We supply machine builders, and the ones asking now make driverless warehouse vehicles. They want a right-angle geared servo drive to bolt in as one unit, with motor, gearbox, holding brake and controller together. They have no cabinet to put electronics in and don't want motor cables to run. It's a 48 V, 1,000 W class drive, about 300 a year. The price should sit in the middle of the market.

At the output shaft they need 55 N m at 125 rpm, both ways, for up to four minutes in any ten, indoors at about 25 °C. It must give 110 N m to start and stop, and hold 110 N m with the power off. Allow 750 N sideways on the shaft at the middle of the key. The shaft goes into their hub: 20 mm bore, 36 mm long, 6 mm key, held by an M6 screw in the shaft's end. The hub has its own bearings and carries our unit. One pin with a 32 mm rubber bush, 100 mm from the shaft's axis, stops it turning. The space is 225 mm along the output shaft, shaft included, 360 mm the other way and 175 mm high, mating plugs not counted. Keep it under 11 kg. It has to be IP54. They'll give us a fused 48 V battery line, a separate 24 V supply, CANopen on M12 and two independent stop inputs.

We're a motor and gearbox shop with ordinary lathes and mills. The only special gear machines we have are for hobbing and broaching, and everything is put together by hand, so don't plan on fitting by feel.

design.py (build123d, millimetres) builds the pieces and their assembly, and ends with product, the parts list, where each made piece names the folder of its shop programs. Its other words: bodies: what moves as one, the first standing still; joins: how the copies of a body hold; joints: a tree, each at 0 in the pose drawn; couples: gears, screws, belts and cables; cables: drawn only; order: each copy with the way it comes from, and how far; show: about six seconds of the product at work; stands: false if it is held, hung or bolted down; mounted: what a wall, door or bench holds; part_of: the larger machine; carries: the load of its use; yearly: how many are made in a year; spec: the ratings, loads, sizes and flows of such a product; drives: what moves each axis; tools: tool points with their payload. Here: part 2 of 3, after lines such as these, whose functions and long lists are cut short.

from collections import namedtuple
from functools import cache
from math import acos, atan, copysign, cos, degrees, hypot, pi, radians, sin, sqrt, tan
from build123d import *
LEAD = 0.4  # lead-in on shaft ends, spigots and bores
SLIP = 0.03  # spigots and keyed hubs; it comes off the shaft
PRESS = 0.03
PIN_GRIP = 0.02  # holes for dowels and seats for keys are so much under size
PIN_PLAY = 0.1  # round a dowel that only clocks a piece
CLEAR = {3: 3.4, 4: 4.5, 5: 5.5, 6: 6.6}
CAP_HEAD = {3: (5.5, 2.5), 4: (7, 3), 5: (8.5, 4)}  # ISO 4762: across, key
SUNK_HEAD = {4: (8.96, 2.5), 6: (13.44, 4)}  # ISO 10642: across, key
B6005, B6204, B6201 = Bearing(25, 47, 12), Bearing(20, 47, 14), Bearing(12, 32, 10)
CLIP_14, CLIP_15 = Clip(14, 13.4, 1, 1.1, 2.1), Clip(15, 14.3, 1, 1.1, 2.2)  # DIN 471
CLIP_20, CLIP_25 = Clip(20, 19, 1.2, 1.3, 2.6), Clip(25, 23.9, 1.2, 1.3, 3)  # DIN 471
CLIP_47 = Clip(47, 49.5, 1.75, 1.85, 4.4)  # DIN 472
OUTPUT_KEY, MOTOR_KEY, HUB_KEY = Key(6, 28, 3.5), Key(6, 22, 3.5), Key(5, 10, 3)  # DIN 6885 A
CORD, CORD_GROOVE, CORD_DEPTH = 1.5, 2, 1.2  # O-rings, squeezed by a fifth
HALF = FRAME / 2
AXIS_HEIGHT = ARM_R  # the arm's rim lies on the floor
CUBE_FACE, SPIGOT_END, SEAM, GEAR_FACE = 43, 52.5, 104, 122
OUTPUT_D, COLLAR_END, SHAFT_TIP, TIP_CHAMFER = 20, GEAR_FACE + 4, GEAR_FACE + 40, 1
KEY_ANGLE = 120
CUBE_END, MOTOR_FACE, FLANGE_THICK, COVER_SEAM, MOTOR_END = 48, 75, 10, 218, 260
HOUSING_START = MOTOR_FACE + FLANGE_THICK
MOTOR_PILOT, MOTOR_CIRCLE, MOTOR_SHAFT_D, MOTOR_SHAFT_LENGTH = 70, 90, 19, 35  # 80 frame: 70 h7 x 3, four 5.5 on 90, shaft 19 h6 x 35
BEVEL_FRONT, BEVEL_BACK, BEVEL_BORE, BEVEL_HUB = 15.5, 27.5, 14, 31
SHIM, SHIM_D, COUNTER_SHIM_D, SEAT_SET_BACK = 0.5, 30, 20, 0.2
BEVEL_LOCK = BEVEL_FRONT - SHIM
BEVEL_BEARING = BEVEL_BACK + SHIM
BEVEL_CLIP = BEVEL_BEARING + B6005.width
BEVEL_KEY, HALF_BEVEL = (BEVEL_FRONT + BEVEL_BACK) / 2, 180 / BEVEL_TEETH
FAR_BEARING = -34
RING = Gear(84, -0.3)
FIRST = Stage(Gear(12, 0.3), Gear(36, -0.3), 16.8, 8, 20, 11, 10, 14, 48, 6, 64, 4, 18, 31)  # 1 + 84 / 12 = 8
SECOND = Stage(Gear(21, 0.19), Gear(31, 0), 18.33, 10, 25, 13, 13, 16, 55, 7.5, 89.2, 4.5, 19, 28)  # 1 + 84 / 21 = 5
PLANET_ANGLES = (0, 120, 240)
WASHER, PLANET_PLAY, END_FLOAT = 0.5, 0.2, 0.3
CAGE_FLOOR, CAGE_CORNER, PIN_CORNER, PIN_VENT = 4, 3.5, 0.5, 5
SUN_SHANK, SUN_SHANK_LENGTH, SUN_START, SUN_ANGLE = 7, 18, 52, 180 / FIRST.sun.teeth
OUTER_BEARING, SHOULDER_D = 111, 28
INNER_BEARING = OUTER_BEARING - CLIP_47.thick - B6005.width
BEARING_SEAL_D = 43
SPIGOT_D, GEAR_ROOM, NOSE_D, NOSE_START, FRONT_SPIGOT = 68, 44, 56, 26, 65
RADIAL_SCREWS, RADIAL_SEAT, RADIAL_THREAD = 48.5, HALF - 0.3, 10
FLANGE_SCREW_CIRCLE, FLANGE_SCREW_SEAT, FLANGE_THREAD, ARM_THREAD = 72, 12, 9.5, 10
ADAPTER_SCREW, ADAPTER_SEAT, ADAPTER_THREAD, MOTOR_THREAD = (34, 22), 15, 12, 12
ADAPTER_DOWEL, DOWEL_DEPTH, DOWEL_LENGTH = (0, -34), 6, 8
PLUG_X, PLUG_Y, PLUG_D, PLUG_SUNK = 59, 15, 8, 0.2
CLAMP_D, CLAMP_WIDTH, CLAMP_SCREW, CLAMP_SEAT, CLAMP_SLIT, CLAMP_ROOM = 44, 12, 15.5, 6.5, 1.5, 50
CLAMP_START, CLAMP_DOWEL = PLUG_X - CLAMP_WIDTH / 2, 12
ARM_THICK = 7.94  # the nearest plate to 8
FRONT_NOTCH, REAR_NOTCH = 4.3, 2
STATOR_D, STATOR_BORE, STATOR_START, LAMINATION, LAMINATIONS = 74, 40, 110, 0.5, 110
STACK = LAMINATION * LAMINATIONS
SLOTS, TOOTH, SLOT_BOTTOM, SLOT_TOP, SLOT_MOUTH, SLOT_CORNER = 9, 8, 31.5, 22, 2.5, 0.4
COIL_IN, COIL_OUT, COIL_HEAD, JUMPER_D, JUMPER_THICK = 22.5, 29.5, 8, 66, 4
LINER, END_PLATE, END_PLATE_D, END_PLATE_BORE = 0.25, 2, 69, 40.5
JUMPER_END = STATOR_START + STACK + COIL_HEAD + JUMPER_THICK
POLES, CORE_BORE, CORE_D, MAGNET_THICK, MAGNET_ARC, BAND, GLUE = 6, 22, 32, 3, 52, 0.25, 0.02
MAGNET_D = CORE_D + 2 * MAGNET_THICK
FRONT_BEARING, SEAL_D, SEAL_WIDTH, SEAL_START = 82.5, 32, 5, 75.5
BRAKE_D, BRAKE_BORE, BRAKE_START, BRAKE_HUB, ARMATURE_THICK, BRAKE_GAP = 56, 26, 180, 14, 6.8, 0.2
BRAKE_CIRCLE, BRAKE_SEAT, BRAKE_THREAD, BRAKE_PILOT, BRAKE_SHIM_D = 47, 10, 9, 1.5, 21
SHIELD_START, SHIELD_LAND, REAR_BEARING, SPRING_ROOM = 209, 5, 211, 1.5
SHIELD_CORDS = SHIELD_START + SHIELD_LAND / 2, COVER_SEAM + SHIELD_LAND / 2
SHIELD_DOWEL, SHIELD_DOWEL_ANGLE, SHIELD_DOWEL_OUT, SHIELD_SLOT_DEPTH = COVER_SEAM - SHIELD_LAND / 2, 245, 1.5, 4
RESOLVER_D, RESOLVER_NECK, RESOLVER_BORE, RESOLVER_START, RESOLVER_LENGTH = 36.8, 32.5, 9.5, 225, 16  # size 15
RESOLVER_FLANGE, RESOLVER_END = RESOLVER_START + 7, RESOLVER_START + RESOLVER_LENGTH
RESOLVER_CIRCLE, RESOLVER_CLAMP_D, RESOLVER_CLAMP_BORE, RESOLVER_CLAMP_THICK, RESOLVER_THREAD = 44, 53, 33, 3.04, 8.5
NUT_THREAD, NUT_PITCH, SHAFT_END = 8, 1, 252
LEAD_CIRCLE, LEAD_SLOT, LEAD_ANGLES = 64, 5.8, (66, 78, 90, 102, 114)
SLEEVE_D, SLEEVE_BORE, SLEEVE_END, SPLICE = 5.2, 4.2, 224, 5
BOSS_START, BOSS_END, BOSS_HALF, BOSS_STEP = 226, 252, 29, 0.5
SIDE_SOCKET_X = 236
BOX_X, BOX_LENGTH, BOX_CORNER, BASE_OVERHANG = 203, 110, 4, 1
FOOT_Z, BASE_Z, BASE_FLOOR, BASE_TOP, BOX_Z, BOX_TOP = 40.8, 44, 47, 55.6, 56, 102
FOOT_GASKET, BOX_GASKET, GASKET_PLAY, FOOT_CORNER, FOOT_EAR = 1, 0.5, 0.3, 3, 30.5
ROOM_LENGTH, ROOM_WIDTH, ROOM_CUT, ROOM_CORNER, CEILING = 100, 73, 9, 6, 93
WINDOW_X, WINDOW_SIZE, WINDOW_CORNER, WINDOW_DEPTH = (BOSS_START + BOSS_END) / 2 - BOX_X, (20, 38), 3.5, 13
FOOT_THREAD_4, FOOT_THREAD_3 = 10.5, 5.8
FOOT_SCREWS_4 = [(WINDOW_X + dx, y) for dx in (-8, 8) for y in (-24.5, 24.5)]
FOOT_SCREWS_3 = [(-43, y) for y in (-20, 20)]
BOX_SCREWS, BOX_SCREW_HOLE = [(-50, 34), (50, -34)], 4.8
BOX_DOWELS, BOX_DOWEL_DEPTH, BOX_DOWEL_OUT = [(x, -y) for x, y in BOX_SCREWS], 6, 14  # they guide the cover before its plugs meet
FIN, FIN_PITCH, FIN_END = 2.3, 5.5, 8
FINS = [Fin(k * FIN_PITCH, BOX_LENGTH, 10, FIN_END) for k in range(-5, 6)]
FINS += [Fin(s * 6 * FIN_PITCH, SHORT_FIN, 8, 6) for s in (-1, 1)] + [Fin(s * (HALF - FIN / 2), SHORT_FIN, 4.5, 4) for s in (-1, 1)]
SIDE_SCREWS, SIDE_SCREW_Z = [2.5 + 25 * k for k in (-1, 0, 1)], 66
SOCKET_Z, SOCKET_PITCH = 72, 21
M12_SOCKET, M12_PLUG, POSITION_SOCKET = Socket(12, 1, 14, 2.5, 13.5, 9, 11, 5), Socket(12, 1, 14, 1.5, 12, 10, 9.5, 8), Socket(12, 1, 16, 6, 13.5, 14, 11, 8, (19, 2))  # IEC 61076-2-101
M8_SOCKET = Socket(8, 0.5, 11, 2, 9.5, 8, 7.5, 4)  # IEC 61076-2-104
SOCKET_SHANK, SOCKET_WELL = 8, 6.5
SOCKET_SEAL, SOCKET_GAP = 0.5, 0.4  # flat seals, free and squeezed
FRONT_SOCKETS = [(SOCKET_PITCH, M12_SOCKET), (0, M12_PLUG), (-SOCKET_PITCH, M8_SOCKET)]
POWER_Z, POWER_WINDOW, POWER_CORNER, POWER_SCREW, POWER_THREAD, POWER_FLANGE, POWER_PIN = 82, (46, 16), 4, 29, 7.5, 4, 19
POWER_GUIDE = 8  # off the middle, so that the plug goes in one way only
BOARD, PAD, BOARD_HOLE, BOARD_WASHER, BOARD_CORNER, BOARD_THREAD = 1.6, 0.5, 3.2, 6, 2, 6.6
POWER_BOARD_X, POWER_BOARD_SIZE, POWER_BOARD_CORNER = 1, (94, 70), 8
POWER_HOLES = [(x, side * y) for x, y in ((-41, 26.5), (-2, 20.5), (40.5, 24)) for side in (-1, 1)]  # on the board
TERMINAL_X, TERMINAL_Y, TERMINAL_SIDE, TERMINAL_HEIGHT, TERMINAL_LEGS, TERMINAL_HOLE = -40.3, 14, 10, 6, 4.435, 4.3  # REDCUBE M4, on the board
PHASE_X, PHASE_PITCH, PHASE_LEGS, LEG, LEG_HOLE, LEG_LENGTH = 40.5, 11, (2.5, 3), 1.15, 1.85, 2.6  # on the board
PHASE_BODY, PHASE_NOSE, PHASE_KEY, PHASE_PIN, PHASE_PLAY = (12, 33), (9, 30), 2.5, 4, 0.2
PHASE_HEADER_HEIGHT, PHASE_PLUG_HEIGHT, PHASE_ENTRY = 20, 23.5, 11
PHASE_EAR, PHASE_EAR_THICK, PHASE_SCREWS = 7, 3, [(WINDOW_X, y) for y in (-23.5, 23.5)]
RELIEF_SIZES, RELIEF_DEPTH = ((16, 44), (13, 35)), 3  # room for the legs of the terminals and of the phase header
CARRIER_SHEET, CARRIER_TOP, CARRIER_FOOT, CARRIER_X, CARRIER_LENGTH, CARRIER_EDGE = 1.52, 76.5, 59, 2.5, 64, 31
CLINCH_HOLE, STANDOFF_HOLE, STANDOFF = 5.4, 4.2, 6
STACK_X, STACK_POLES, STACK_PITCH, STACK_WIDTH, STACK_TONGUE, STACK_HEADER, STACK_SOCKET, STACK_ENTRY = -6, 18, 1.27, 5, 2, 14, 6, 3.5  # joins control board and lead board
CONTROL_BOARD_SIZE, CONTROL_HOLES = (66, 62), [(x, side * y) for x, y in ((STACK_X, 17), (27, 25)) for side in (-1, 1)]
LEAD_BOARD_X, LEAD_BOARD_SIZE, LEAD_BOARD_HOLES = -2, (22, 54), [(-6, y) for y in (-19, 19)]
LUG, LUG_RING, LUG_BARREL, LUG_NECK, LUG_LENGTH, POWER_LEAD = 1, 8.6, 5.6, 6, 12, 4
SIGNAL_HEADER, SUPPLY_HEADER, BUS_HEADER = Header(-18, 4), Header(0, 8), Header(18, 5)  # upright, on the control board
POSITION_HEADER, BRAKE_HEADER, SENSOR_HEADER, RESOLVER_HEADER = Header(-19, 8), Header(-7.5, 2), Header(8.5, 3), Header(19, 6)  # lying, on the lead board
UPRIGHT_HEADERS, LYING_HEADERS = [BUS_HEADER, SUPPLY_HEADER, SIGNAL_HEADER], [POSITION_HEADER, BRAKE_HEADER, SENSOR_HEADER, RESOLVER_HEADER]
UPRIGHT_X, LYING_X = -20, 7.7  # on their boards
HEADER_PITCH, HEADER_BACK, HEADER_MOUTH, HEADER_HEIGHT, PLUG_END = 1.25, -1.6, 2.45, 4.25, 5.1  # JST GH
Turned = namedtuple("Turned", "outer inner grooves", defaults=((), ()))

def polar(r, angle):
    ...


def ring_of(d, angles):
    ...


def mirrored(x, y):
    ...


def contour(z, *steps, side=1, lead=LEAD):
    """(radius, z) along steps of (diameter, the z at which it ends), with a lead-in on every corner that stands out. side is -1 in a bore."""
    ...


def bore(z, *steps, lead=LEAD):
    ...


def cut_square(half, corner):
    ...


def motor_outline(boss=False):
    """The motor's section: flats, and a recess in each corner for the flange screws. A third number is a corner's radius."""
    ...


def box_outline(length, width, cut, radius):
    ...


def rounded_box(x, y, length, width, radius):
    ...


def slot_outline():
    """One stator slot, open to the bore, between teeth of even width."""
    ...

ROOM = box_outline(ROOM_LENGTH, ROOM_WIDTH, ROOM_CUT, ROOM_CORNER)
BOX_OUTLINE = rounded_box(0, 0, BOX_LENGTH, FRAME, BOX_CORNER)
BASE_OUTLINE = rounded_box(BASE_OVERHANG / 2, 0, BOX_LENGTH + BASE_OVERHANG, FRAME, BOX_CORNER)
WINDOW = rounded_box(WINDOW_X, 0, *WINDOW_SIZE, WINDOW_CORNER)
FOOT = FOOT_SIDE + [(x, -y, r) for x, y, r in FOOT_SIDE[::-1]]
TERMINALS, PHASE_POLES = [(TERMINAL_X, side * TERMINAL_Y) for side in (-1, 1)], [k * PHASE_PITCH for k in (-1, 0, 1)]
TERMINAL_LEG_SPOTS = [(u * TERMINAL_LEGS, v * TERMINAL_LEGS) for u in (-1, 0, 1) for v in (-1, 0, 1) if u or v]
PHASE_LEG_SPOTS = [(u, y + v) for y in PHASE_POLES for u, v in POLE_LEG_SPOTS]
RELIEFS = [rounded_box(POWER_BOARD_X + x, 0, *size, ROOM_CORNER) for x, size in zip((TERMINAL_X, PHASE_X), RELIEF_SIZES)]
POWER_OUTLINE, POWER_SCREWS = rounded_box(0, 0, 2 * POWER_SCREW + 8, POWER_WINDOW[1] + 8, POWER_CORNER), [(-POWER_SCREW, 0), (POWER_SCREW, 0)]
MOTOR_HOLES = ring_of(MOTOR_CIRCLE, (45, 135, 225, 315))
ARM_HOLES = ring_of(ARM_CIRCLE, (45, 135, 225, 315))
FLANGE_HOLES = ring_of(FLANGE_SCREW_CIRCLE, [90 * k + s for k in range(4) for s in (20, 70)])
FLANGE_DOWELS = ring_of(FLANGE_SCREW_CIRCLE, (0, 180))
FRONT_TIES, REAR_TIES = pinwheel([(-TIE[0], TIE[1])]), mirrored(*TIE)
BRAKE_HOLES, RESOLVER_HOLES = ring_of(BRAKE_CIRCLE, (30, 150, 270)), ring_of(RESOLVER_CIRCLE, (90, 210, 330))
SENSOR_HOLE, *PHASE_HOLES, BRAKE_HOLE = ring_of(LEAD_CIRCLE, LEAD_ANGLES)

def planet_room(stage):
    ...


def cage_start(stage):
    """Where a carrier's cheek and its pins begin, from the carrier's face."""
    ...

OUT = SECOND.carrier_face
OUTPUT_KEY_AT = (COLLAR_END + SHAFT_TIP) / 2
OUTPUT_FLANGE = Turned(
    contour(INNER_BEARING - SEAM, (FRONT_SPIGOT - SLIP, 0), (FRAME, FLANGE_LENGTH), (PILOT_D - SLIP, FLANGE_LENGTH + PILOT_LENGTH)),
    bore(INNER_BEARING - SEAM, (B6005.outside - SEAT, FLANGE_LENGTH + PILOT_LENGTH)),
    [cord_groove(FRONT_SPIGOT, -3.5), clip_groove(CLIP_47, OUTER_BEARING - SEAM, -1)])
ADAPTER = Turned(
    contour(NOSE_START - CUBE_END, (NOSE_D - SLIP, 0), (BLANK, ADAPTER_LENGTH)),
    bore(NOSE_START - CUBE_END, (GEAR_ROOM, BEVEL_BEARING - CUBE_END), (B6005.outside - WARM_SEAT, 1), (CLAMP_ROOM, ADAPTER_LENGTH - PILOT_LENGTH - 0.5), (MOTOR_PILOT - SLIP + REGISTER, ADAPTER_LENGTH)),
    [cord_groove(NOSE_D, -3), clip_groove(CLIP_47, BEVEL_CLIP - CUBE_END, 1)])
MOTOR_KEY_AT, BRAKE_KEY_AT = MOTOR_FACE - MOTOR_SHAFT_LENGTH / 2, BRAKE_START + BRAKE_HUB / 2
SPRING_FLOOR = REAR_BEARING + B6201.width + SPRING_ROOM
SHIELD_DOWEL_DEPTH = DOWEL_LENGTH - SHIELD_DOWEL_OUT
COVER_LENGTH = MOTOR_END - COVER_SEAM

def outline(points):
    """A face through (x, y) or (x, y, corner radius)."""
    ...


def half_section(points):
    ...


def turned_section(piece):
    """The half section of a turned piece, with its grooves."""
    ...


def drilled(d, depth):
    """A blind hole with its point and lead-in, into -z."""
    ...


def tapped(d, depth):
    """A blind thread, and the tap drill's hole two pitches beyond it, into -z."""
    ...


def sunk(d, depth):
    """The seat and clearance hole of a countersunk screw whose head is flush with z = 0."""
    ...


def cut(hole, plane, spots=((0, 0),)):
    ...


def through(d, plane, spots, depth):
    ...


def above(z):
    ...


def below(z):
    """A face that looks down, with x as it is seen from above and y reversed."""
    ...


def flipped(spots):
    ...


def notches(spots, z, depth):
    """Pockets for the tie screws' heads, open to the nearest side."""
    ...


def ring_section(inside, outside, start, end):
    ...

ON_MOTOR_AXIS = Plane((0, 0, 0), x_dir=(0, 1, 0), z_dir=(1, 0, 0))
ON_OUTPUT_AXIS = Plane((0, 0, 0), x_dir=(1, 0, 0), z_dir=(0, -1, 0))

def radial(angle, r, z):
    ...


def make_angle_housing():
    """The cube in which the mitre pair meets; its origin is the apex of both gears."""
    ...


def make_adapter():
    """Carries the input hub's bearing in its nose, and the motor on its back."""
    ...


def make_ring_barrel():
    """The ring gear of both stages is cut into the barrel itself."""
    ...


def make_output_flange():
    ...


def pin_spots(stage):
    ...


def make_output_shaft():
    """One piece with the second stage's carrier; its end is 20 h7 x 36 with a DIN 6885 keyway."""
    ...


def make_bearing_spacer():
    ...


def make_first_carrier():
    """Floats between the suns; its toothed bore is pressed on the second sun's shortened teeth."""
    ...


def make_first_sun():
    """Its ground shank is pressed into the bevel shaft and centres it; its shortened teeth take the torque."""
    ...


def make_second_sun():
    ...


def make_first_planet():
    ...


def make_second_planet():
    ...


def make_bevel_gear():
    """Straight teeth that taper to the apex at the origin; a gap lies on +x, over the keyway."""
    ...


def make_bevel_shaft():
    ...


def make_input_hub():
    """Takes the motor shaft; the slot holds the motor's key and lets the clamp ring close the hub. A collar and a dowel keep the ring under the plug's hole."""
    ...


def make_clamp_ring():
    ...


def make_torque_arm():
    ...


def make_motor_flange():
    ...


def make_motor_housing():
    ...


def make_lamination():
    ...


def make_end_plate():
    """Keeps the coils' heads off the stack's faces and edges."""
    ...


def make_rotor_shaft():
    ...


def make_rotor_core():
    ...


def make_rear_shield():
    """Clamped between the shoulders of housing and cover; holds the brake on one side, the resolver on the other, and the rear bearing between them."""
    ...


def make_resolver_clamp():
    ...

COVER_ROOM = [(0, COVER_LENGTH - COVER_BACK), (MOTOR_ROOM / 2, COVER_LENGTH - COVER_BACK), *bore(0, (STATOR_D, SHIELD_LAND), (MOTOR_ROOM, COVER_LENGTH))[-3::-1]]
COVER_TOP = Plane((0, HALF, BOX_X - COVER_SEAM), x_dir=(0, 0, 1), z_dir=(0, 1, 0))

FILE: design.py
def make_rear_cover():
    with BuildPart() as part:
        extrude(outline(motor_outline()), COVER_LENGTH)
        extrude(above(BOSS_START - COVER_SEAM) * outline([p for p in motor_outline(boss=True) if p[1] > 0]), BOSS_END - BOSS_START)
        revolve(half_section([*COVER_ROOM, (0, 0)]), Axis.Z, mode=Mode.SUBTRACT)
        through(CLEAR[4], above(COVER_LENGTH), REAR_TIES, COVER_LENGTH)
        notches(REAR_TIES, COVER_LENGTH, -REAR_NOTCH)
        extrude(COVER_TOP * outline(WINDOW), WINDOW_DEPTH, dir=(0, -1, 0), mode=Mode.SUBTRACT)
        cut(tapped(4, FOOT_THREAD_4), COVER_TOP, FOOT_SCREWS_4)
        through(POSITION_SOCKET.thread, Plane((-HALF, 0, SIDE_SOCKET_X - COVER_SEAM), z_dir=(-1, 0, 0)), [(0, 0)], 10)
    return part.part


# ---------------------------------------------------------------- controller
LEAD_BOARD_SPOTS = [(LEAD_BOARD_X + x, y) for x, y in LEAD_BOARD_HOLES]


def make_box_base():
    """Its origin lies on the foot's underside."""
    with BuildPart() as part:
        extrude(outline(FOOT), BASE_Z - FOOT_Z, dir=(0, 0, 1))
        extrude(above(BASE_Z - FOOT_Z) * outline(BASE_OUTLINE), BASE_TOP - BASE_Z, dir=(0, 0, 1))
        top = above(BASE_TOP - FOOT_Z)
        extrude(top * outline(ROOM), BASE_TOP - BASE_FLOOR, dir=(0, 0, -1), mode=Mode.SUBTRACT)
        extrude(outline(WINDOW), BASE_TOP, dir=(0, 0, 1), mode=Mode.SUBTRACT)
        floor = above(BASE_FLOOR - FOOT_Z)
        through(CLEAR[4], floor, FOOT_SCREWS_4, BASE_FLOOR - FOOT_Z)
        through(CLEAR[3], floor, FOOT_SCREWS_3, BASE_FLOOR - FOOT_Z)
        through(3, floor, PHASE_SCREWS + LEAD_BOARD_SPOTS, BASE_FLOOR - FOOT_Z)
        through(4, top, BOX_SCREWS, BASE_TOP - BASE_Z)
        cut(drilled(3 - PIN_GRIP, BOX_DOWEL_DEPTH), top, BOX_DOWELS)
    return part.part


def make_foot_gasket():
    with BuildPart() as part:
        with BuildSketch():
            add(outline(FOOT))
            add(outline(WINDOW), mode=Mode.SUBTRACT)
            for d, spots in ((4, FOOT_SCREWS_4), (3, FOOT_SCREWS_3)):
                with Locations(*spots):
                    Circle((d + GASKET_PLAY) / 2, mode=Mode.SUBTRACT)
        extrude(amount=FOOT_GASKET)
    return part.part


def make_box_gasket():
    with BuildPart() as part:
        with BuildSketch():
            add(outline(BOX_OUTLINE))
            add(outline(ROOM), mode=Mode.SUBTRACT)
            for d, spots in ((4, BOX_SCREWS), (3, BOX_DOWELS)):
                with Locations(*spots):
                    Circle((d + GASKET_PLAY) / 2, mode=Mode.SUBTRACT)
        extrude(amount=BOX_GASKET)
    return part.part


BOX_HEIGHT = BOX_TOP - BOX_Z
POWER_SPOTS = [(POWER_BOARD_X + x, y) for x, y in POWER_HOLES]
BOX_FRONT = Plane((-BOX_LENGTH / 2, 0, SOCKET_Z - BOX_Z), x_dir=(0, 1, 0), z_dir=(-1, 0, 0))
BOX_REAR = Plane((BOX_LENGTH / 2, 0, POWER_Z - BOX_Z), x_dir=(0, 1, 0), z_dir=(1, 0, 0))
BOX_SIDE = Plane((0, -HALF, SIDE_SCREW_Z - BOX_Z), x_dir=(1, 0, 0), z_dir=(0, -1, 0))


def make_box_cover():
    """Its thick roof spreads the power board's heat into the fins."""
    with BuildPart() as part:
        extrude(outline(BOX_OUTLINE), BOX_HEIGHT, dir=(0, 0, 1))
        for fin in FINS:
            x, top = fin.length / 2, BOX_HEIGHT + fin.height
            side = outline([(-x, BOX_HEIGHT), (x, BOX_HEIGHT), (x, top, fin.end), (-x, top, fin.end)])
            extrude(Plane.XZ.offset(-fin.y) * side, FIN / 2, both=True)
        extrude(outline(ROOM), CEILING - BOX_Z, dir=(0, 0, 1), mode=Mode.SUBTRACT)
        for relief in RELIEFS:
            extrude(above(CEILING - BOX_Z) * outline(relief), RELIEF_DEPTH, dir=(0, 0, 1), mode=Mode.SUBTRACT)
        cut(tapped(3, BOARD_THREAD), below(CEILING - BOX_Z), flipped(POWER_SPOTS))
        through(BOX_SCREW_HOLE, above(BOX_HEIGHT), BOX_SCREWS, BOX_HEIGHT)
        cut(drilled(3 + PIN_PLAY, BOX_DOWEL_OUT + 1), below(0), flipped(BOX_DOWELS))
        for y, socket in FRONT_SOCKETS:
            through(socket.thread, BOX_FRONT, [(y, 0)], SOCKET_SHANK + 2)
        extrude(BOX_REAR * outline(rounded_box(0, 0, *POWER_WINDOW, POWER_CORNER)), SOCKET_SHANK, dir=(-1, 0, 0), mode=Mode.SUBTRACT)
        cut(tapped(3, POWER_THREAD), BOX_REAR, POWER_SCREWS)
        cut(sunk(4, 5), BOX_SIDE, [(x, 0) for x in SIDE_SCREWS])
    return part.part


def make_board_carrier():
    """Screens the control board from the power stage; its origin lies on its top face."""
    t, wall, foot = CARRIER_SHEET, -ROOM_WIDTH / 2, CARRIER_FOOT - CARRIER_TOP
    with BuildPart() as part:
        section_ = outline([(CARRIER_EDGE, 0), (wall, 0, 2 * t), (wall, foot), (wall + t, foot), (wall + t, -t, t), (CARRIER_EDGE, -t)])
        extrude(Plane.YZ.offset(CARRIER_X) * section_, CARRIER_LENGTH / 2, both=True)
        through(STANDOFF_HOLE, Plane.XY, CONTROL_HOLES, t)
        through(CLINCH_HOLE, Plane((0, wall, SIDE_SCREW_Z - CARRIER_TOP), x_dir=(1, 0, 0), z_dir=(0, -1, 0)), [(x, 0) for x in SIDE_SCREWS], t)
    return part.part


def bare_board(edge, holes):
    with BuildPart() as part:
        with BuildSketch():
            add(outline(edge))
            with Locations(*holes):
                Circle(BOARD_HOLE / 2, mode=Mode.SUBTRACT)
        extrude(amount=BOARD)
    return part.part


POWER_EDGE = box_outline(*POWER_BOARD_SIZE, POWER_BOARD_CORNER, 0)
CONTROL_EDGE = box_outline(*CONTROL_BOARD_SIZE, BOARD_CORNER, 0)
LEAD_EDGE = box_outline(*LEAD_BOARD_SIZE, BOARD_CORNER / 2, 0)


def make_power_board():
    with BuildPart() as part:
        add(bare_board(POWER_EDGE, POWER_HOLES))
        through(TERMINAL_HOLE, above(BOARD), TERMINALS, BOARD)
        through(LEG_HOLE, above(BOARD), [(x + u, y + v) for x, y in TERMINALS for u, v in TERMINAL_LEG_SPOTS] + [(PHASE_X + u, v) for u, v in PHASE_LEG_SPOTS], BOARD)
    return part.part


def make_control_board():
    return bare_board(CONTROL_EDGE, CONTROL_HOLES)


def make_lead_board():
    """Lies in the box's base and takes the motor's four signal plugs; it has copper on its top alone."""
    return bare_board(LEAD_EDGE, LEAD_BOARD_HOLES)


# ---------------------------------------------------------------- bought parts
def hex_socket(key, top, depth):
    with BuildSketch(above(top)) as socket:
        RegularPolygon(key / 2, 6, major_radius=False)
    extrude(socket.sketch, -depth, mode=Mode.SUBTRACT)


def make_cap_screw(d, length):
    head, key = CAP_HEAD[d]
    tip = 0.12 * d
    with BuildPart() as part:
        revolve(half_section([(0, -length), (d / 2 - tip, -length), (d / 2, tip - length), (d / 2, 0), (head / 2, 0), (head / 2, 0.9 * d), (head / 2 - 0.1 * d, d), (0, d)]), Axis.Z)
        hex_socket(key, d, 0.55 * d)
    return part.part


def make_sunk_screw(d, length):
    head, key = SUNK_HEAD[d]
    with BuildPart() as part:
        revolve(half_section([(0, -length), (0.4 * d, -length), (d / 2, 0.1 * d - length), (d / 2, (d - head) / 2), (head / 2, 0), (0, 0)]), Axis.Z)
        hex_socket(key, 0, 0.44 * d)
    return part.part


def make_plug_screw():
    with BuildPart() as part:
        revolve(half_section([(0, -PLUG_D), (PLUG_D / 2 - 0.6, -PLUG_D), (PLUG_D / 2, 0.6 - PLUG_D), (PLUG_D / 2, 0), (0, 0)]), Axis.Z)
        hex_socket(4, 0, 3.1)
    return part.part


def make_lock_nut():
    with BuildPart() as part:
        with BuildSketch():
            RegularPolygon(13 / 2, 6, major_radius=False)
        extrude(amount=9.2)
        revolve(half_section([(NUT_THREAD / 2, 0), (6.5, 0), (7.6, 0.8), (7.6, 6), (6.5, 6.8), (6.1, 6.8), (5.2, 9.2), (NUT_THREAD / 2, 9.2)]), Axis.Z, mode=Mode.INTERSECT)
    return part.part


def make_dowel(d, length, corner=None):
    with BuildPart() as part:
        revolve(turned_section(Turned(contour(0, (d, length), lead=corner or d / 10))), Axis.Z)
    return part.part


def make_ring(inside, outside, thick):
    with BuildPart() as part:
        revolve(ring_section(inside, outside, 0, thick), Axis.Z)
    return part.part


def make_key(key):
    """Lies along z on the floor of its keyway, at x = 0."""
    with BuildPart() as part:
        with BuildSketch(Plane((0, 0, 0), x_dir=(0, 0, 1), z_dir=(1, 0, 0))):
            SlotOverall(key.length, key.width)
        extrude(amount=key.width)
        chamfer(part.edges().group_by(Axis.X)[-1], 0.3)
    return part.part


def make_circlip(clip):
    way = 1 if clip.groove < clip.size else -1
    r, lug = clip.groove / 2, 0.8 * clip.rim
    with BuildPart() as part:
        with BuildSketch():
            Circle(max(r, r + way * clip.rim))
            Circle(min(r, r + way * clip.rim), mode=Mode.SUBTRACT)
            eyes = [polar(r + way * lug, s * degrees((lug + 0.6) / r)) for s in (-1, 1)]
            with Locations(*eyes):
                Circle(lug - 0.05)
                Circle(0.4 * lug, mode=Mode.SUBTRACT)
            Rectangle(clip.size, 1.6, align=(Align.MIN, Align.CENTER), mode=Mode.SUBTRACT)
        extrude(amount=clip.thick)
    return part.part


def make_o_ring(seat):
    """Lies in the groove of a spigot of that diameter."""
    with BuildPart() as part:
        Torus((seat - CORD_DEPTH) / 2, CORD / 2)
    return part.part


def race(bearing):
    return bearing.bore + 0.32 * (bearing.outside - bearing.bore)


def make_inner_ring(bearing):
    with BuildPart() as part:
        revolve(turned_section(Turned(contour(0, (race(bearing), bearing.width), lead=0), bore(0, (bearing.bore, bearing.width), lead=0.3))), Axis.Z)
    return part.part


def make_outer_ring(bearing, sealed=False):
    # The balls, their cage and the seals that keep their grease are one solid with it
    with BuildPart() as part:
        revolve(turned_section(Turned(contour(0, (bearing.outside, bearing.width), lead=0.3), bore(0, (race(bearing) + 0.5, bearing.width), lead=0))), Axis.Z)
        if sealed:
            revolve(ring_section(race(bearing), BEARING_SEAL_D, bearing.width - 1.2, bearing.width), Axis.Z, mode=Mode.SUBTRACT)
    return part.part


def make_shaft_seal():
    r, lip = SEAL_D / 2, B6204.bore / 2
    with BuildPart() as part:
        revolve(half_section([(r, 0), (r, SEAL_WIDTH), (lip + 1, SEAL_WIDTH), (lip, 1.5), (lip + 0.6, 0.6), (lip + 1.8, 0.6), (lip + 2.2, SEAL_WIDTH - 1.2), (r - 1.2, SEAL_WIDTH - 1.2), (r - 1.2, 0)]), Axis.Z)
    return part.part


def make_wave_spring():
    """Takes up the end play of both rotor bearings."""
    inside, outside, strip, high = 26, 31.5, 0.5, SPRING_ROOM + 0.3  # free, it is twice as high as its room
    wave = [(x, (high - strip) / 2 * (1 + cos(2 * pi * x / ((inside + outside) / 2)))) for x in range(-18, 19, 2)]
    with BuildPart() as part:
        with BuildSketch(Plane.XZ):
            with BuildLine():
                under, over = Spline(wave), Spline([(x, z + strip) for x, z in wave])
                Line(under @ 0, over @ 0)
                Line(under @ 1, over @ 1)
            make_face()
        extrude(amount=outside, both=True)
        revolve(ring_section(inside, outside, -1, 2 * high), Axis.Z, mode=Mode.INTERSECT)
    return part.part


def make_winding():
    """Nine tooth coils, wound over the liners and end plates, the taped ring of jumpers that joins them in star, and the splices to the three leads."""
    with BuildPart() as coil:
        for r in (COIL_IN, COIL_OUT):
            with BuildSketch(Plane.YZ.offset(r)), Locations((0, STACK / 2)):
                RectangleRounded(2 * (r * tan(pi / SLOTS) - 0.4), STACK + 2 * COIL_HEAD, 6)
        loft()
        with BuildSketch(Plane.YZ), Locations((0, STACK / 2)):
            Rectangle(TOOTH + 2 * LINER, STACK + 2 * END_PLATE)
        extrude(amount=STATOR_D, mode=Mode.SUBTRACT)
    with BuildPart() as part:
        with PolarLocations(0, SLOTS):
            add(coil.part)
        revolve(ring_section(2 * COIL_IN + 3, JUMPER_D, STACK + COIL_HEAD - 1, STACK + COIL_HEAD + JUMPER_THICK), Axis.Z)
        with BuildSketch(above(STACK + COIL_HEAD)), Locations(*PHASE_HOLES):
            Circle(SLEEVE_BORE / 2 - GLUE)
        extrude(amount=JUMPER_THICK + SPLICE)
    return part.part


def make_slot_liner():
    """Folded to the slot that lies on +x, and open at its mouth."""
    with BuildPart() as part:
        with BuildSketch():
            slot = outline(slot_outline())
            add(slot)
            add(offset(slot, -LINER, mode=Mode.PRIVATE), mode=Mode.SUBTRACT)
            Rectangle(2 * SLOT_TOP, SLOT_MOUTH + 1, mode=Mode.SUBTRACT)
        extrude(amount=STACK + 2 * END_PLATE)
    return part.part


def make_magnet():
    with BuildPart() as part:
        revolve(Rot(0, 0, -MAGNET_ARC / 2) * ring_section(CORE_D + 2 * GLUE, MAGNET_D, 0, STACK), Axis.Z, MAGNET_ARC)
    return part.part


def make_brake_armature():
    """Armature plate, leaf spring and keyed hub, drawn released."""
    with BuildPart() as part:
        revolve(ring_section(CLIP_15.size, BRAKE_D, 0, ARMATURE_THICK), Axis.Z)
        revolve(ring_section(CLIP_15.size, BRAKE_BORE - 2, 0, BRAKE_HUB), Axis.Z)
        revolve(ring_section(BRAKE_D - 14, BRAKE_D, 0, ARMATURE_THICK / 2), Axis.Z, mode=Mode.SUBTRACT)
        with BuildSketch():
            Rectangle(CLIP_15.size / 2 + 2.3, HUB_KEY.width + SLIP, align=(Align.MIN, Align.CENTER))
        extrude(amount=BRAKE_HUB, mode=Mode.SUBTRACT)
    return part.part


BRAKE_BODY = SHIELD_START + BRAKE_PILOT - BRAKE_START - ARMATURE_THICK - BRAKE_GAP


def make_brake_body():
    """Pot with coil and magnet; its origin lies on the face that is screwed on."""
    with BuildPart() as part:
        revolve(ring_section(BRAKE_BORE, BRAKE_D, -BRAKE_BODY, 0), Axis.Z)
        revolve(ring_section(BRAKE_BORE + 10, BRAKE_D - 8, -BRAKE_BODY, 1 - BRAKE_BODY), Axis.Z, mode=Mode.SUBTRACT)
        with Locations(radial(LEAD_ANGLES[-1], BRAKE_D / 2 - 1, -10)):
            Box(8, 5, 7, align=(Align.CENTER, Align.CENTER, Align.MIN))
        through(4, Plane.XY, BRAKE_HOLES, BRAKE_THREAD)
    return part.part


def make_resolver_stator():
    with BuildPart() as part:
        revolve(ring_section(20.6, RESOLVER_NECK, 0, RESOLVER_LENGTH), Axis.Z)
        revolve(ring_section(20.6, RESOLVER_D, 0, RESOLVER_FLANGE - RESOLVER_START), Axis.Z)
    return part.part


def make_socket(socket):
    """A round panel connector; z = 0 is the wall's outer face."""
    with BuildPart() as part:
        revolve(turned_section(Turned(contour(-SOCKET_SHANK, (socket.thread, 0), (socket.flats - 0.2, socket.collar), (socket.nose, socket.length)))), Axis.Z)
        with BuildSketch():
            RegularPolygon(socket.flats / 2, 6, major_radius=False, rotation=30)
            Circle(socket.flats * 0.55, mode=Mode.INTERSECT)
        extrude(amount=socket.collar)
        if socket.foot:
            revolve(turned_section(Turned(contour(0, socket.foot))), Axis.Z)
        through(socket.mouth, above(socket.length), [(0, 0)], SOCKET_WELL)
    return part.part

def make_socket_insert(socket, male=False):
    """The keyed contact carrier in a round connector."""
    well, spots = socket.length - SOCKET_WELL, ring_of(socket.mouth * 0.45, [360 * (k + 0.5) / socket.pins for k in range(socket.pins)])
    with BuildPart() as part:
        revolve(half_section([(0, well), (socket.mouth / 2, well), (socket.mouth / 2, well + 1.5), (0, well + 1.5)]), Axis.Z)
        with BuildSketch(above(well + 1.5)):
            if not male:
                Circle(socket.mouth * 0.38)
                with Locations((socket.mouth * 0.38, 0)):
                    Circle(0.6, mode=Mode.SUBTRACT)
            with Locations(*spots):
                Circle(0.5, mode=Mode.ADD if male else Mode.SUBTRACT)
        extrude(amount=4.5)
    return part.part


def make_power_socket():
    """Bulkhead housing with two latch pegs, two poles and a guide pin."""
    length, width = POWER_WINDOW
    with BuildPart() as part:
        extrude(outline(rounded_box(0, 0, length - 0.6, width - 0.6, POWER_CORNER)), SOCKET_SHANK - 2, dir=(0, 0, -1))
        extrude(outline(POWER_OUTLINE), POWER_FLANGE, dir=(0, 0, 1))
        extrude(outline(rounded_box(0, 0, length + 3, width + 3, POWER_CORNER)), 15, dir=(0, 0, 1))
        with BuildSketch(Plane.XZ), Locations((0, 10)):
            Circle(2)
        extrude(amount=width / 2 + 4, both=True)
        extrude(above(POWER_FLANGE) * outline(rounded_box(0, 0, length - 1, width - 1, POWER_CORNER - 1)), 15, dir=(0, 0, 1), mode=Mode.SUBTRACT)
        with BuildSketch(above(POWER_FLANGE)), Locations((-POWER_PIN, 0), (POWER_GUIDE, 0), (POWER_PIN, 0)):
            Circle(2)
        extrude(amount=9)
        through(CLEAR[3], above(POWER_FLANGE), POWER_SCREWS, POWER_FLANGE)
    return part.part


def make_power_socket_seal():
    with BuildPart() as part:
        with BuildSketch():
            add(outline(POWER_OUTLINE))
            RectangleRounded(*POWER_WINDOW, POWER_CORNER, mode=Mode.SUBTRACT)
            with Locations(*POWER_SCREWS):
                Circle((3 + GASKET_PLAY) / 2, mode=Mode.SUBTRACT)
        extrude(amount=SOCKET_SEAL)
    return part.part


def legs(spots):
    with BuildSketch() as pins:
        with Locations(*spots):
            Rectangle(LEG, LEG)
    extrude(pins.sketch, -LEG_LENGTH)


def make_terminal():
    with BuildPart() as part:
        extrude(outline(cut_square(TERMINAL_SIDE / 2, 0.3)), TERMINAL_HEIGHT, dir=(0, 0, 1))
        through(4, above(TERMINAL_HEIGHT), [(0, 0)], TERMINAL_HEIGHT)
        legs(TERMINAL_LEG_SPOTS)
    return part.part


def make_lug():
    """A crimped ring lug; its barrel lies along x."""
    with BuildPart() as part:
        with BuildSketch():
            Circle(LUG_RING / 2)
            Rectangle(LUG_NECK + 1, LUG_BARREL - 1, align=(Align.MIN, Align.CENTER))
            Circle(TERMINAL_HOLE / 2, mode=Mode.SUBTRACT)
        extrude(amount=LUG)
        with BuildSketch(Plane((LUG_NECK, 0, LUG_BARREL / 2), z_dir=(1, 0, 0))):
            Circle(LUG_BARREL / 2)
            Circle(POWER_LEAD / 2, mode=Mode.SUBTRACT)
        extrude(amount=LUG_LENGTH - LUG_NECK)
    return part.part


def phase_nose(play=0):
    """Two cut corners key it."""
    x, y = (size / 2 + play for size in PHASE_NOSE)
    return outline([(x, y - PHASE_KEY), (x - PHASE_KEY, y), (-x, y), (-x, -y), (x - PHASE_KEY, -y), (x, PHASE_KEY - y)])


def make_phase_header():
    """Stands on z = 0; three pins in a shroud."""
    floor = PHASE_HEADER_HEIGHT - PHASE_ENTRY - 1
    with BuildPart() as part:
        Box(*PHASE_BODY, PHASE_HEADER_HEIGHT, align=(Align.CENTER, Align.CENTER, Align.MIN))
        extrude(above(floor) * phase_nose(PHASE_PLAY), PHASE_HEADER_HEIGHT, dir=(0, 0, 1), mode=Mode.SUBTRACT)
        chamfer(part.faces().sort_by(Axis.Z)[-1].inner_wires()[0].edges(), 0.8)
        with BuildSketch(above(floor)), Locations(*[(0, y) for y in PHASE_POLES]):
            Circle(PHASE_PIN / 2)
        extrude(amount=PHASE_ENTRY - 2)
        legs(PHASE_LEG_SPOTS)
    return part.part


def make_phase_plug():
    """Stands over the base's window; the holes in its ears let it float 0.2 each way"""
    ears, top = [(x - POWER_BOARD_X - PHASE_X, y) for x, y in PHASE_SCREWS], PHASE_PLUG_HEIGHT + PHASE_ENTRY
    with BuildPart() as part:
        Box(*PHASE_BODY, PHASE_PLUG_HEIGHT, align=(Align.CENTER, Align.CENTER, Align.MIN))
        extrude(phase_nose(), top, dir=(0, 0, 1))
        chamfer(part.faces().sort_by(Axis.Z)[-1].edges(), 0.8)
        with BuildSketch():
            SlotCenterPoint((ears[0][0], 0), ears[0], PHASE_EAR)
        extrude(amount=PHASE_EAR_THICK)
        through(CLEAR[3], above(PHASE_EAR_THICK), ears, PHASE_EAR_THICK)
        through(PHASE_PIN, above(top), [(0, y) for y in PHASE_POLES], PHASE_ENTRY)
    return part.part


STACK_LENGTH = (STACK_POLES + 1) * STACK_PITCH


def make_stack_header():
    with BuildPart() as part:
        Box(STACK_WIDTH, STACK_LENGTH, STACK_HEADER, align=(Align.CENTER, Align.CENTER, Align.MIN))
        Box(STACK_TONGUE, STACK_LENGTH - STACK_WIDTH + STACK_TONGUE, STACK_HEADER + STACK_ENTRY, align=(Align.CENTER, Align.CENTER, Align.MIN))
        chamfer(part.faces().sort_by(Axis.Z)[-1].edges(), LEAD)
    return part.part


def make_stack_socket():
    with BuildPart() as part:
        Box(STACK_WIDTH, STACK_LENGTH, STACK_SOCKET, align=(Align.CENTER, Align.CENTER, Align.MIN))
        with BuildSketch(above(STACK_SOCKET)):
            Rectangle(STACK_TONGUE + PHASE_PLAY, STACK_LENGTH - STACK_WIDTH + STACK_TONGUE + PHASE_PLAY)
        extrude(amount=-STACK_ENTRY - 0.5, mode=Mode.SUBTRACT)
        chamfer(part.faces().sort_by(Axis.Z)[-1].inner_wires()[0].edges(), 0.8)
    return part.part


def plug_section(poles, grip=0):
    """Seen from the mouth, with the rib that keys it."""
    half = ((poles + 1) * HEADER_PITCH + grip) / 2
    return Plane.YZ.offset(HEADER_BACK + 1) * outline([(-half, 0.6), (half, 0.6), (half, 3), (1, 3), (1, 3.7), (-1, 3.7), (-1, 3), (-half, 3)])


def make_header(poles):
    """Its mouth is toward +x; a lying one stands on z = 0, an upright one on its back."""
    with BuildPart() as part:
        with Locations((HEADER_BACK, 0, 0)):
            Box(HEADER_MOUTH - HEADER_BACK, (poles + 1) * HEADER_PITCH + 2, HEADER_HEIGHT, align=(Align.MIN, Align.CENTER, Align.MIN))
        extrude(plug_section(poles), PLUG_END, dir=(1, 0, 0), mode=Mode.SUBTRACT)
    return part.part


def make_lead_plug(poles):
    with BuildPart() as part:
        extrude(plug_section(poles, PRESS), PLUG_END - HEADER_BACK - 1, dir=(1, 0, 0))
        with Locations((HEADER_MOUTH + 1, 0, 0.4)):
            Box(PLUG_END - HEADER_MOUTH - 1, (poles + 1) * HEADER_PITCH + 1, HEADER_HEIGHT - 0.6, align=(Align.MIN, Align.CENTER, Align.MIN))
    return part.part


def make_thermal_pad():
    """Drawn free, 0.1 thicker than the washers that lie in its holes and take the screws' force."""
    with BuildPart() as part:
        with BuildSketch():
            add(outline([(POWER_BOARD_X + x, y) for x, y, _ in POWER_EDGE]))
            for relief in RELIEFS:
                add(outline(relief), mode=Mode.SUBTRACT)
            with Locations(*POWER_SPOTS):
                Circle(BOARD_WASHER / 2, mode=Mode.SUBTRACT)
        extrude(amount=PAD + 0.1)
    return part.part


def make_clinch_nut():
    with BuildPart() as part:
        revolve(half_section([(2, -0.9), (CLINCH_HOLE / 2, -0.9), (CLINCH_HOLE / 2, 0), (3.95, 0), (3.95, 2), (2, 2)]), Axis.Z)
    return part.part


# ---------------------------------------------------------------- places
CENTRE = Pos(0, 0, AXIS_HEIGHT)


def motor(x, angle=0, spot=(0, 0), back=False):
    """On the motor axis; back turns a piece to face the gearbox."""
    return CENTRE * ON_MOTOR_AXIS.location * Pos(*spot, x) * Rot(0, 0, angle) * Rot(180 * back, 0, 0)


def gear(d, angle=0, spot=(0, 0)):
    """On the output axis."""
    return CENTRE * ON_OUTPUT_AXIS.location * Pos(*spot, d) * Rot(0, 0, angle)


def box(z, spot=(0, 0), down=False):
    return CENTRE * Pos(BOX_X + spot[0], spot[1], z) * Rot(180 * down, 0, 0)


def keyed(key, d):
    return Pos(d / 2 - key.sunk, 0, 0)


def on_wall(plane, across, out=0):
    return box(BOX_Z) * plane.location * Pos(across, 0, out)


def on_front(across):
    return on_wall(BOX_FRONT, across, SOCKET_GAP)


def planets(stage):
    start = stage.carrier_face - planet_room(stage) + WASHER + PLANET_PLAY / 2
    return [gear(start, a * (1 - RING.teeth / stage.planet.teeth), polar(stage.radius, a)) for a in PLANET_ANGLES]


def washers(stage):
    return [gear(stage.carrier_face - d, 0, spot) for d in (WASHER, planet_room(stage)) for spot in pin_spots(stage)]


def pins(stage):
    return [gear(stage.carrier_face + cage_start(stage), 0, spot) for spot in pin_spots(stage)]


SIDE_SOCKET = CENTRE * Plane((SIDE_SOCKET_X, -HALF - SOCKET_GAP, 0), x_dir=(1, 0, 0), z_dir=(0, -1, 0)).location
POWER_SOCKET, UNDER_SOCKET = on_wall(BOX_REAR, 0, SOCKET_GAP), Pos(0, 0, -(SOCKET_GAP + SOCKET_SEAL) / 2)
POWER_BACK = CEILING - PAD
CONTROL_BACK = CARRIER_TOP - STANDOFF
POWER_FACE, CONTROL_FACE = POWER_BACK - BOARD, CONTROL_BACK - BOARD
POWER_PIN_X = BOX_LENGTH / 2 + SOCKET_GAP - SOCKET_SHANK + 2
LEAD_FACE = BASE_FLOOR + BOARD


def on_power_board(spot, height=0):
    return box(POWER_FACE, (POWER_BOARD_X, 0), down=True) * Pos(*spot, height)


def on_header(header):
    if header in LYING_HEADERS:
        return box(LEAD_FACE, (LEAD_BOARD_X + LYING_X, header.y))
    return box(CONTROL_FACE + HEADER_BACK, (UPRIGHT_X - HEADER_HEIGHT / 2, header.y)) * Rot(0, 90, 0)


LUGS = [on_power_board(spot, TERMINAL_HEIGHT) for spot in TERMINALS]

if __name__ == "__main__":
    screw = cache(make_cap_screw)
    inner_6005, outer_6005, inner_6201, outer_6201 = make_inner_ring(B6005), make_outer_ring(B6005), make_inner_ring(B6201), make_outer_ring(B6201)
    bevel_gear, first_planet, second_planet, lamination, magnet = make_bevel_gear(), make_first_planet(), make_second_planet(), make_lamination(), make_magnet()
    clip_14, clip_47, hub_key, shim = make_circlip(CLIP_14), make_circlip(CLIP_47), make_key(HUB_KEY), make_ring(BEVEL_BORE, SHIM_D, SHIM)
    counter_shim, end_plate, slot_liner, sleeve = make_ring(BEVEL_BORE, COUNTER_SHIM_D, SHIM), make_end_plate(), make_slot_liner(), make_ring(SLEEVE_BORE, SLEEVE_D, SLEEVE_END - JUMPER_END)
    first_pin, second_pin = (make_dowel(s.pin, s.pin_length, PIN_CORNER) for s in (FIRST, SECOND))
    first_cage, second_cage = (make_ring(s.pin + SLIP, s.needle, s.width) for s in (FIRST, SECOND))  # the needles are one ring
    first_washer, second_washer = (make_ring(s.pin + 0.1, s.washer, WASHER) for s in (FIRST, SECOND))
    dowel_3, dowel_4, motor_o_ring = make_dowel(3, DOWEL_LENGTH), make_dowel(4, 2 * DOWEL_DEPTH), make_o_ring(STATOR_D)
    arm_screw, radial_screw, side_screw = make_sunk_screw(6, 16), make_sunk_screw(4, 12), make_sunk_screw(4, 8)
    clinch_nut, standoff, m12_seal = make_clinch_nut(), make_ring(3, STANDOFF_HOLE, STANDOFF), make_ring(M12_SOCKET.thread, 15, SOCKET_SEAL)
    brake_shim, board_washer = make_ring(CLIP_15.size + 0.1, BRAKE_SHIM_D, SHIM), make_ring(BOARD_HOLE, BOARD_WASHER, PAD)
    terminal, lug, header, lead_plug, box_dowel = make_terminal(), make_lug(), cache(make_header), cache(make_lead_plug), make_dowel(3, BOX_DOWEL_DEPTH + BOX_DOWEL_OUT)
    assembly = Compound(children=[
        CENTRE * make_angle_housing(),  # Angle housing-1
        motor(CUBE_END) * make_adapter(),  # Adapter-1
        gear(CUBE_FACE) * make_ring_barrel(),  # Ring barrel-1
        gear(SEAM) * make_output_flange(),  # Output flange-1
        gear(GEAR_FACE) * make_torque_arm(),  # Torque arm-1
        *[gear(GEAR_FACE + ARM_THICK, 0, s) * arm_screw for s in ARM_HOLES],  # Arm screw
        *[gear(SEAM + FLANGE_SCREW_SEAT, 0, s) * screw(3, 20) for s in FLANGE_HOLES],  # Flange screw
        *[gear(SEAM - DOWEL_DEPTH, 0, s) * dowel_4 for s in FLANGE_DOWELS],  # Flange dowel
        *[gear(0) * radial(a, RADIAL_SEAT, RADIAL_SCREWS).location * radial_screw for a in range(0, 360, 90)],  # Barrel screw
        gear(SEAM + OUTPUT_FLANGE.grooves[0].start + CORD_GROOVE / 2) * make_o_ring(FRONT_SPIGOT),  # Flange O-ring-1
        gear(OUT, KEY_ANGLE) * make_output_shaft(),  # Output shaft-1
        gear(OUTPUT_KEY_AT, KEY_ANGLE) * keyed(OUTPUT_KEY, OUTPUT_D) * make_key(OUTPUT_KEY),  # Output key-1
        gear(OUTER_BEARING) * make_inner_ring(B6005),  # Output bearing inner ring-1
        gear(OUTER_BEARING) * make_outer_ring(B6005, sealed=True),  # Output bearing outer ring-1
        gear(OUTER_BEARING + B6005.width - 1.2) * make_ring(race(B6005) + 0.1, BEARING_SEAL_D, 1),  # Output bearing seal-1
        gear(OUTER_BEARING + B6005.width, 75) * make_circlip(CLIP_25),  # Circlip 25-1
        gear(INNER_BEARING + B6005.width) * make_bearing_spacer(),  # Bearing spacer-1
        *[place * inner_6005 for place in (gear(INNER_BEARING), gear(BEVEL_BEARING), motor(BEVEL_BEARING))],  # Bearing 6005 inner ring
        *[place * outer_6005 for place in (gear(INNER_BEARING), gear(BEVEL_BEARING), motor(BEVEL_BEARING))],  # Bearing 6005 outer ring
        *[place * clip_47 for place in (gear(INNER_BEARING + B6005.width), gear(BEVEL_CLIP), motor(BEVEL_CLIP), motor(FRONT_BEARING + B6204.width))],  # Circlip 47
        *[place * second_pin for place in pins(SECOND)],  # Second pin
        *[place * second_planet for place in planets(SECOND)],  # Second planet
        *[place * second_cage for place in planets(SECOND)],  # Second needle cage
        *[place * second_washer for place in washers(SECOND)],  # Second washer
        gear(FIRST.carrier_face) * make_second_sun(),  # Second sun-1
        gear(FIRST.carrier_face) * make_first_carrier(),  # First carrier-1
        *[place * first_pin for place in pins(FIRST)],  # First pin
        *[place * first_planet for place in planets(FIRST)],  # First planet
        *[place * first_cage for place in planets(FIRST)],  # First needle cage
        *[place * first_washer for place in washers(FIRST)],  # First washer
        gear(SUN_START, SUN_ANGLE) * make_first_sun(),  # First sun-1
        gear(0, HALF_BEVEL) * make_bevel_shaft(),  # Bevel shaft-1
        *[place * bevel_gear for place in (gear(0, HALF_BEVEL), motor(0))],  # Bevel gear
        *[place * shim for place in (gear(BEVEL_BACK), motor(BEVEL_BACK))],  # Shim
        *[place * counter_shim for place in (gear(BEVEL_LOCK), motor(BEVEL_LOCK))],  # Counter shim
        *[place * clip_14 for place in (gear(BEVEL_LOCK - CLIP_14.thick), motor(BEVEL_LOCK - CLIP_14.thick))],  # Circlip 14
        *[place * hub_key for place in (gear(BEVEL_KEY, HALF_BEVEL) * keyed(HUB_KEY, BEVEL_BORE), motor(BEVEL_KEY) * keyed(HUB_KEY, BEVEL_BORE), motor(BRAKE_KEY_AT) * keyed(HUB_KEY, CLIP_15.size))],  # Hub key
        *[place * inner_6201 for place in (gear(FAR_BEARING), motor(REAR_BEARING))],  # Bearing 6201 inner ring
        *[place * outer_6201 for place in (gear(FAR_BEARING), motor(REAR_BEARING))],  # Bearing 6201 outer ring
        motor(0) * make_input_hub(),  # Input hub-1
        motor(CLAMP_START) * make_clamp_ring(),  # Clamp ring-1
        motor(0) * radial(180, CLAMP_D / 2 - CLAMP_DOWEL, PLUG_X).location * make_dowel(3, CLAMP_DOWEL),  # Clamp dowel-1
        CENTRE * Pos(PLUG_X, CLAMP_SCREW, CLAMP_SEAT) * screw(4, 16),  # Clamp screw-1
        CENTRE * Pos(PLUG_X, PLUG_Y, HALF - PLUG_SUNK) * make_plug_screw(),  # Plug screw-1
        motor(CUBE_END + ADAPTER.grooves[0].start + CORD_GROOVE / 2) * make_o_ring(NOSE_D),  # Adapter O-ring-1
        *[motor(CUBE_END + ADAPTER_SEAT, 0, s) * screw(4, 25) for s in mirrored(*ADAPTER_SCREW)],  # Adapter screw
        motor(CUBE_END - DOWEL_DEPTH + 1, 0, ADAPTER_DOWEL) * dowel_3,  # Dowel-1
        motor(MOTOR_FACE) * make_motor_flange(),  # Motor flange-1
        *[motor(HOUSING_START, 0, s) * screw(5, 20) for s in MOTOR_HOLES],  # Motor screw
        *[motor(MOTOR_FACE + FRONT_NOTCH, 0, s, back=True) * screw(4, 16) for s in FRONT_TIES],  # Front tie screw
        motor(HOUSING_START) * make_motor_housing(),  # Motor housing-1
        *[motor(x) * motor_o_ring for x in (HOUSING_START + 2.5, *SHIELD_CORDS)],  # Motor O-ring
        *[motor(STATOR_START + k * LAMINATION) * lamination for k in range(LAMINATIONS)],  # Lamination
        *[motor(x) * end_plate for x in (STATOR_START - END_PLATE, STATOR_START + STACK)],  # End plate
        *[motor(STATOR_START - END_PLATE, 360 * (k + 0.5) / SLOTS) * slot_liner for k in range(SLOTS)],  # Slot liner
        motor(STATOR_START) * make_winding(),  # Winding-1
        *[motor(JUMPER_END, 0, s) * sleeve for s in (*PHASE_HOLES, SENSOR_HOLE)],  # Lead sleeve
        motor(JUMPER_END, 0, SENSOR_HOLE) * make_dowel(SLEEVE_BORE - 2 * GLUE, SPLICE, 0.1),  # Temperature sensor-1
        motor(MOTOR_FACE) * make_rotor_shaft(),  # Rotor shaft-1
        motor(MOTOR_KEY_AT) * keyed(MOTOR_KEY, MOTOR_SHAFT_D) * make_key(MOTOR_KEY),  # Motor key-1
        motor(STATOR_START) * make_rotor_core(),  # Rotor core-1
        *[motor(STATOR_START, 360 * k / POLES) * magnet for k in range(POLES)],  # Rotor magnet
        motor(STATOR_START) * make_ring(MAGNET_D + 2 * GLUE, MAGNET_D + 2 * (GLUE + BAND), STACK),  # Magnet band-1
        motor(FRONT_BEARING) * make_inner_ring(B6204),  # Bearing 6204 inner ring-1
        motor(FRONT_BEARING) * make_outer_ring(B6204),  # Bearing 6204 outer ring-1
        motor(FRONT_BEARING - CLIP_20.thick) * make_circlip(CLIP_20),  # Circlip 20-1
        motor(SEAL_START) * make_shaft_seal(),  # Shaft seal-1
        motor(BRAKE_START) * make_brake_armature(),  # Brake armature-1
        *[motor(x) * brake_shim for x in (BRAKE_START - SHIM, BRAKE_START + BRAKE_HUB)],  # Brake shim
        motor(BRAKE_START + BRAKE_HUB + SHIM) * make_circlip(CLIP_15),  # Circlip 15-1
        motor(SHIELD_START + BRAKE_PILOT) * make_brake_body(),  # Brake body-1
        *[motor(SHIELD_START + BRAKE_SEAT, 0, s) * screw(4, 16) for s in BRAKE_HOLES],  # Brake screw
        motor(SHIELD_START) * make_rear_shield(),  # Rear shield-1
        motor(0) * radial(SHIELD_DOWEL_ANGLE, STATOR_D / 2 - SHIELD_DOWEL_DEPTH, SHIELD_DOWEL).location * dowel_3,  # Shield dowel-1
        motor(SPRING_FLOOR - SPRING_ROOM - 0.15) * make_wave_spring(),  # Wave spring-1
        motor(RESOLVER_START) * make_resolver_stator(),  # Resolver stator-1
        motor(RESOLVER_START) * make_ring(RESOLVER_BORE, 20, RESOLVER_LENGTH),  # Resolver rotor-1
        motor(RESOLVER_END) * make_lock_nut(),  # Resolver nut-1
        motor(RESOLVER_FLANGE) * make_resolver_clamp(),  # Resolver clamp-1
        *[motor(RESOLVER_FLANGE + RESOLVER_CLAMP_THICK, 0, s) * screw(3, 10) for s in RESOLVER_HOLES],  # Resolver screw
        motor(COVER_SEAM) * make_rear_cover(),  # Rear cover-1
        *[motor(MOTOR_END - REAR_NOTCH, 0, s) * screw(4, 50) for s in REAR_TIES],  # Rear tie screw
        box((HALF + FOOT_Z - FOOT_GASKET) / 2) * make_foot_gasket(),  # Foot gasket-1
        box(FOOT_Z) * make_box_base(),  # Box base-1
        *[box(BASE_FLOOR, s) * screw(4, 16) for s in FOOT_SCREWS_4],  # Rear foot screw
        *[box(BASE_FLOOR, s) * screw(3, 12) for s in FOOT_SCREWS_3],  # Front foot screw
        box(BASE_FLOOR, (LEAD_BOARD_X, 0)) * make_lead_board(),  # Lead board-1
        *[box(LEAD_FACE, s) * screw(3, 6) for s in LEAD_BOARD_SPOTS],  # Lead board screw
        box(LEAD_FACE, (STACK_X, 0)) * make_stack_header(),  # Stack header-1
        box(BASE_FLOOR, (POWER_BOARD_X + PHASE_X, 0)) * make_phase_plug(),  # Phase plug-1
        *[box(BASE_FLOOR + PHASE_EAR_THICK, s) * screw(3, 8) for s in PHASE_SCREWS],  # Phase plug screw
        *[box(BASE_TOP - BOX_DOWEL_DEPTH, s) * box_dowel for s in BOX_DOWELS],  # Box dowel
        box((BASE_TOP + BOX_Z - BOX_GASKET) / 2) * make_box_gasket(),  # Box gasket-1
        box(BOX_Z) * make_box_cover(),  # Box cover-1
        *[box(BOX_TOP, s) * screw(4, 55) for s in BOX_SCREWS],  # Box screw
        box(POWER_BACK - 0.05) * make_thermal_pad(),  # Thermal pad-1
        *[box(POWER_BACK, s) * board_washer for s in POWER_SPOTS],  # Board washer
        box(POWER_BACK, (POWER_BOARD_X, 0), down=True) * make_power_board(),  # Power board-1
        *[box(POWER_BACK - BOARD, s, down=True) * screw(3, 8) for s in POWER_SPOTS],  # Power board screw
        on_power_board((PHASE_X, 0)) * make_phase_header(),  # Phase header-1
        *[on_power_board(s) * terminal for s in TERMINALS],  # Terminal
        *[place * lug for place in LUGS],  # Straight lug
        *[on_power_board(s, TERMINAL_HEIGHT + LUG) * screw(4, 6) for s in TERMINALS],  # Terminal screw
        box(CARRIER_TOP) * make_board_carrier(),  # Board carrier-1
        *[on_wall(BOX_SIDE, x, ROOM_WIDTH / 2 - HALF - CARRIER_SHEET) * Rot(180, 0, 0) * clinch_nut for x in SIDE_SCREWS],  # Clinch nut
        *[on_wall(BOX_SIDE, x) * side_screw for x in SIDE_SCREWS],  # Side screw
        *[box(CARRIER_TOP, s, down=True) * standoff for s in CONTROL_HOLES],  # Standoff
        box(CONTROL_BACK, down=True) * make_control_board(),  # Control board-1
        *[box(CONTROL_FACE, s, down=True) * screw(3, 6) for s in CONTROL_HOLES],  # Control board screw
        box(CONTROL_FACE, (STACK_X, 0), down=True) * make_stack_socket(),  # Stack socket-1
        on_header(BRAKE_HEADER) * header(2),  # Header 2-1
        on_header(SENSOR_HEADER) * header(3),  # Header 3-1
        on_header(RESOLVER_HEADER) * header(6),  # Header 6-1
        on_header(POSITION_HEADER) * header(8),  # Header 8-1
        on_header(SIGNAL_HEADER) * header(4),  # Upright header 4-1
        on_header(BUS_HEADER) * header(5),  # Upright header 5-1
        on_header(SUPPLY_HEADER) * header(8),  # Upright header 8-1
        on_header(BRAKE_HEADER) * lead_plug(2),  # Lead plug 2-1
        on_header(SENSOR_HEADER) * lead_plug(3),  # Lead plug 3-1
        on_header(SIGNAL_HEADER) * lead_plug(4),  # Lead plug 4-1
        on_header(BUS_HEADER) * lead_plug(5),  # Lead plug 5-1
        on_header(RESOLVER_HEADER) * lead_plug(6),  # Lead plug 6-1
        *[on_header(place) * lead_plug(8) for place in (POSITION_HEADER, SUPPLY_HEADER)],  # Lead plug 8
        SIDE_SOCKET * make_socket(POSITION_SOCKET),  # Position socket-1
        SIDE_SOCKET * make_socket_insert(POSITION_SOCKET),  # Position socket insert-1
        on_front(SOCKET_PITCH) * make_socket(M12_SOCKET),  # M12 socket-1
        on_front(SOCKET_PITCH) * make_socket_insert(M12_SOCKET),  # M12 socket insert-1
        on_front(0) * make_socket(M12_PLUG),  # M12 plug-1
        on_front(0) * make_socket_insert(M12_PLUG, male=True),  # M12 plug insert-1
        on_front(-SOCKET_PITCH) * make_socket(M8_SOCKET),  # M8 socket-1
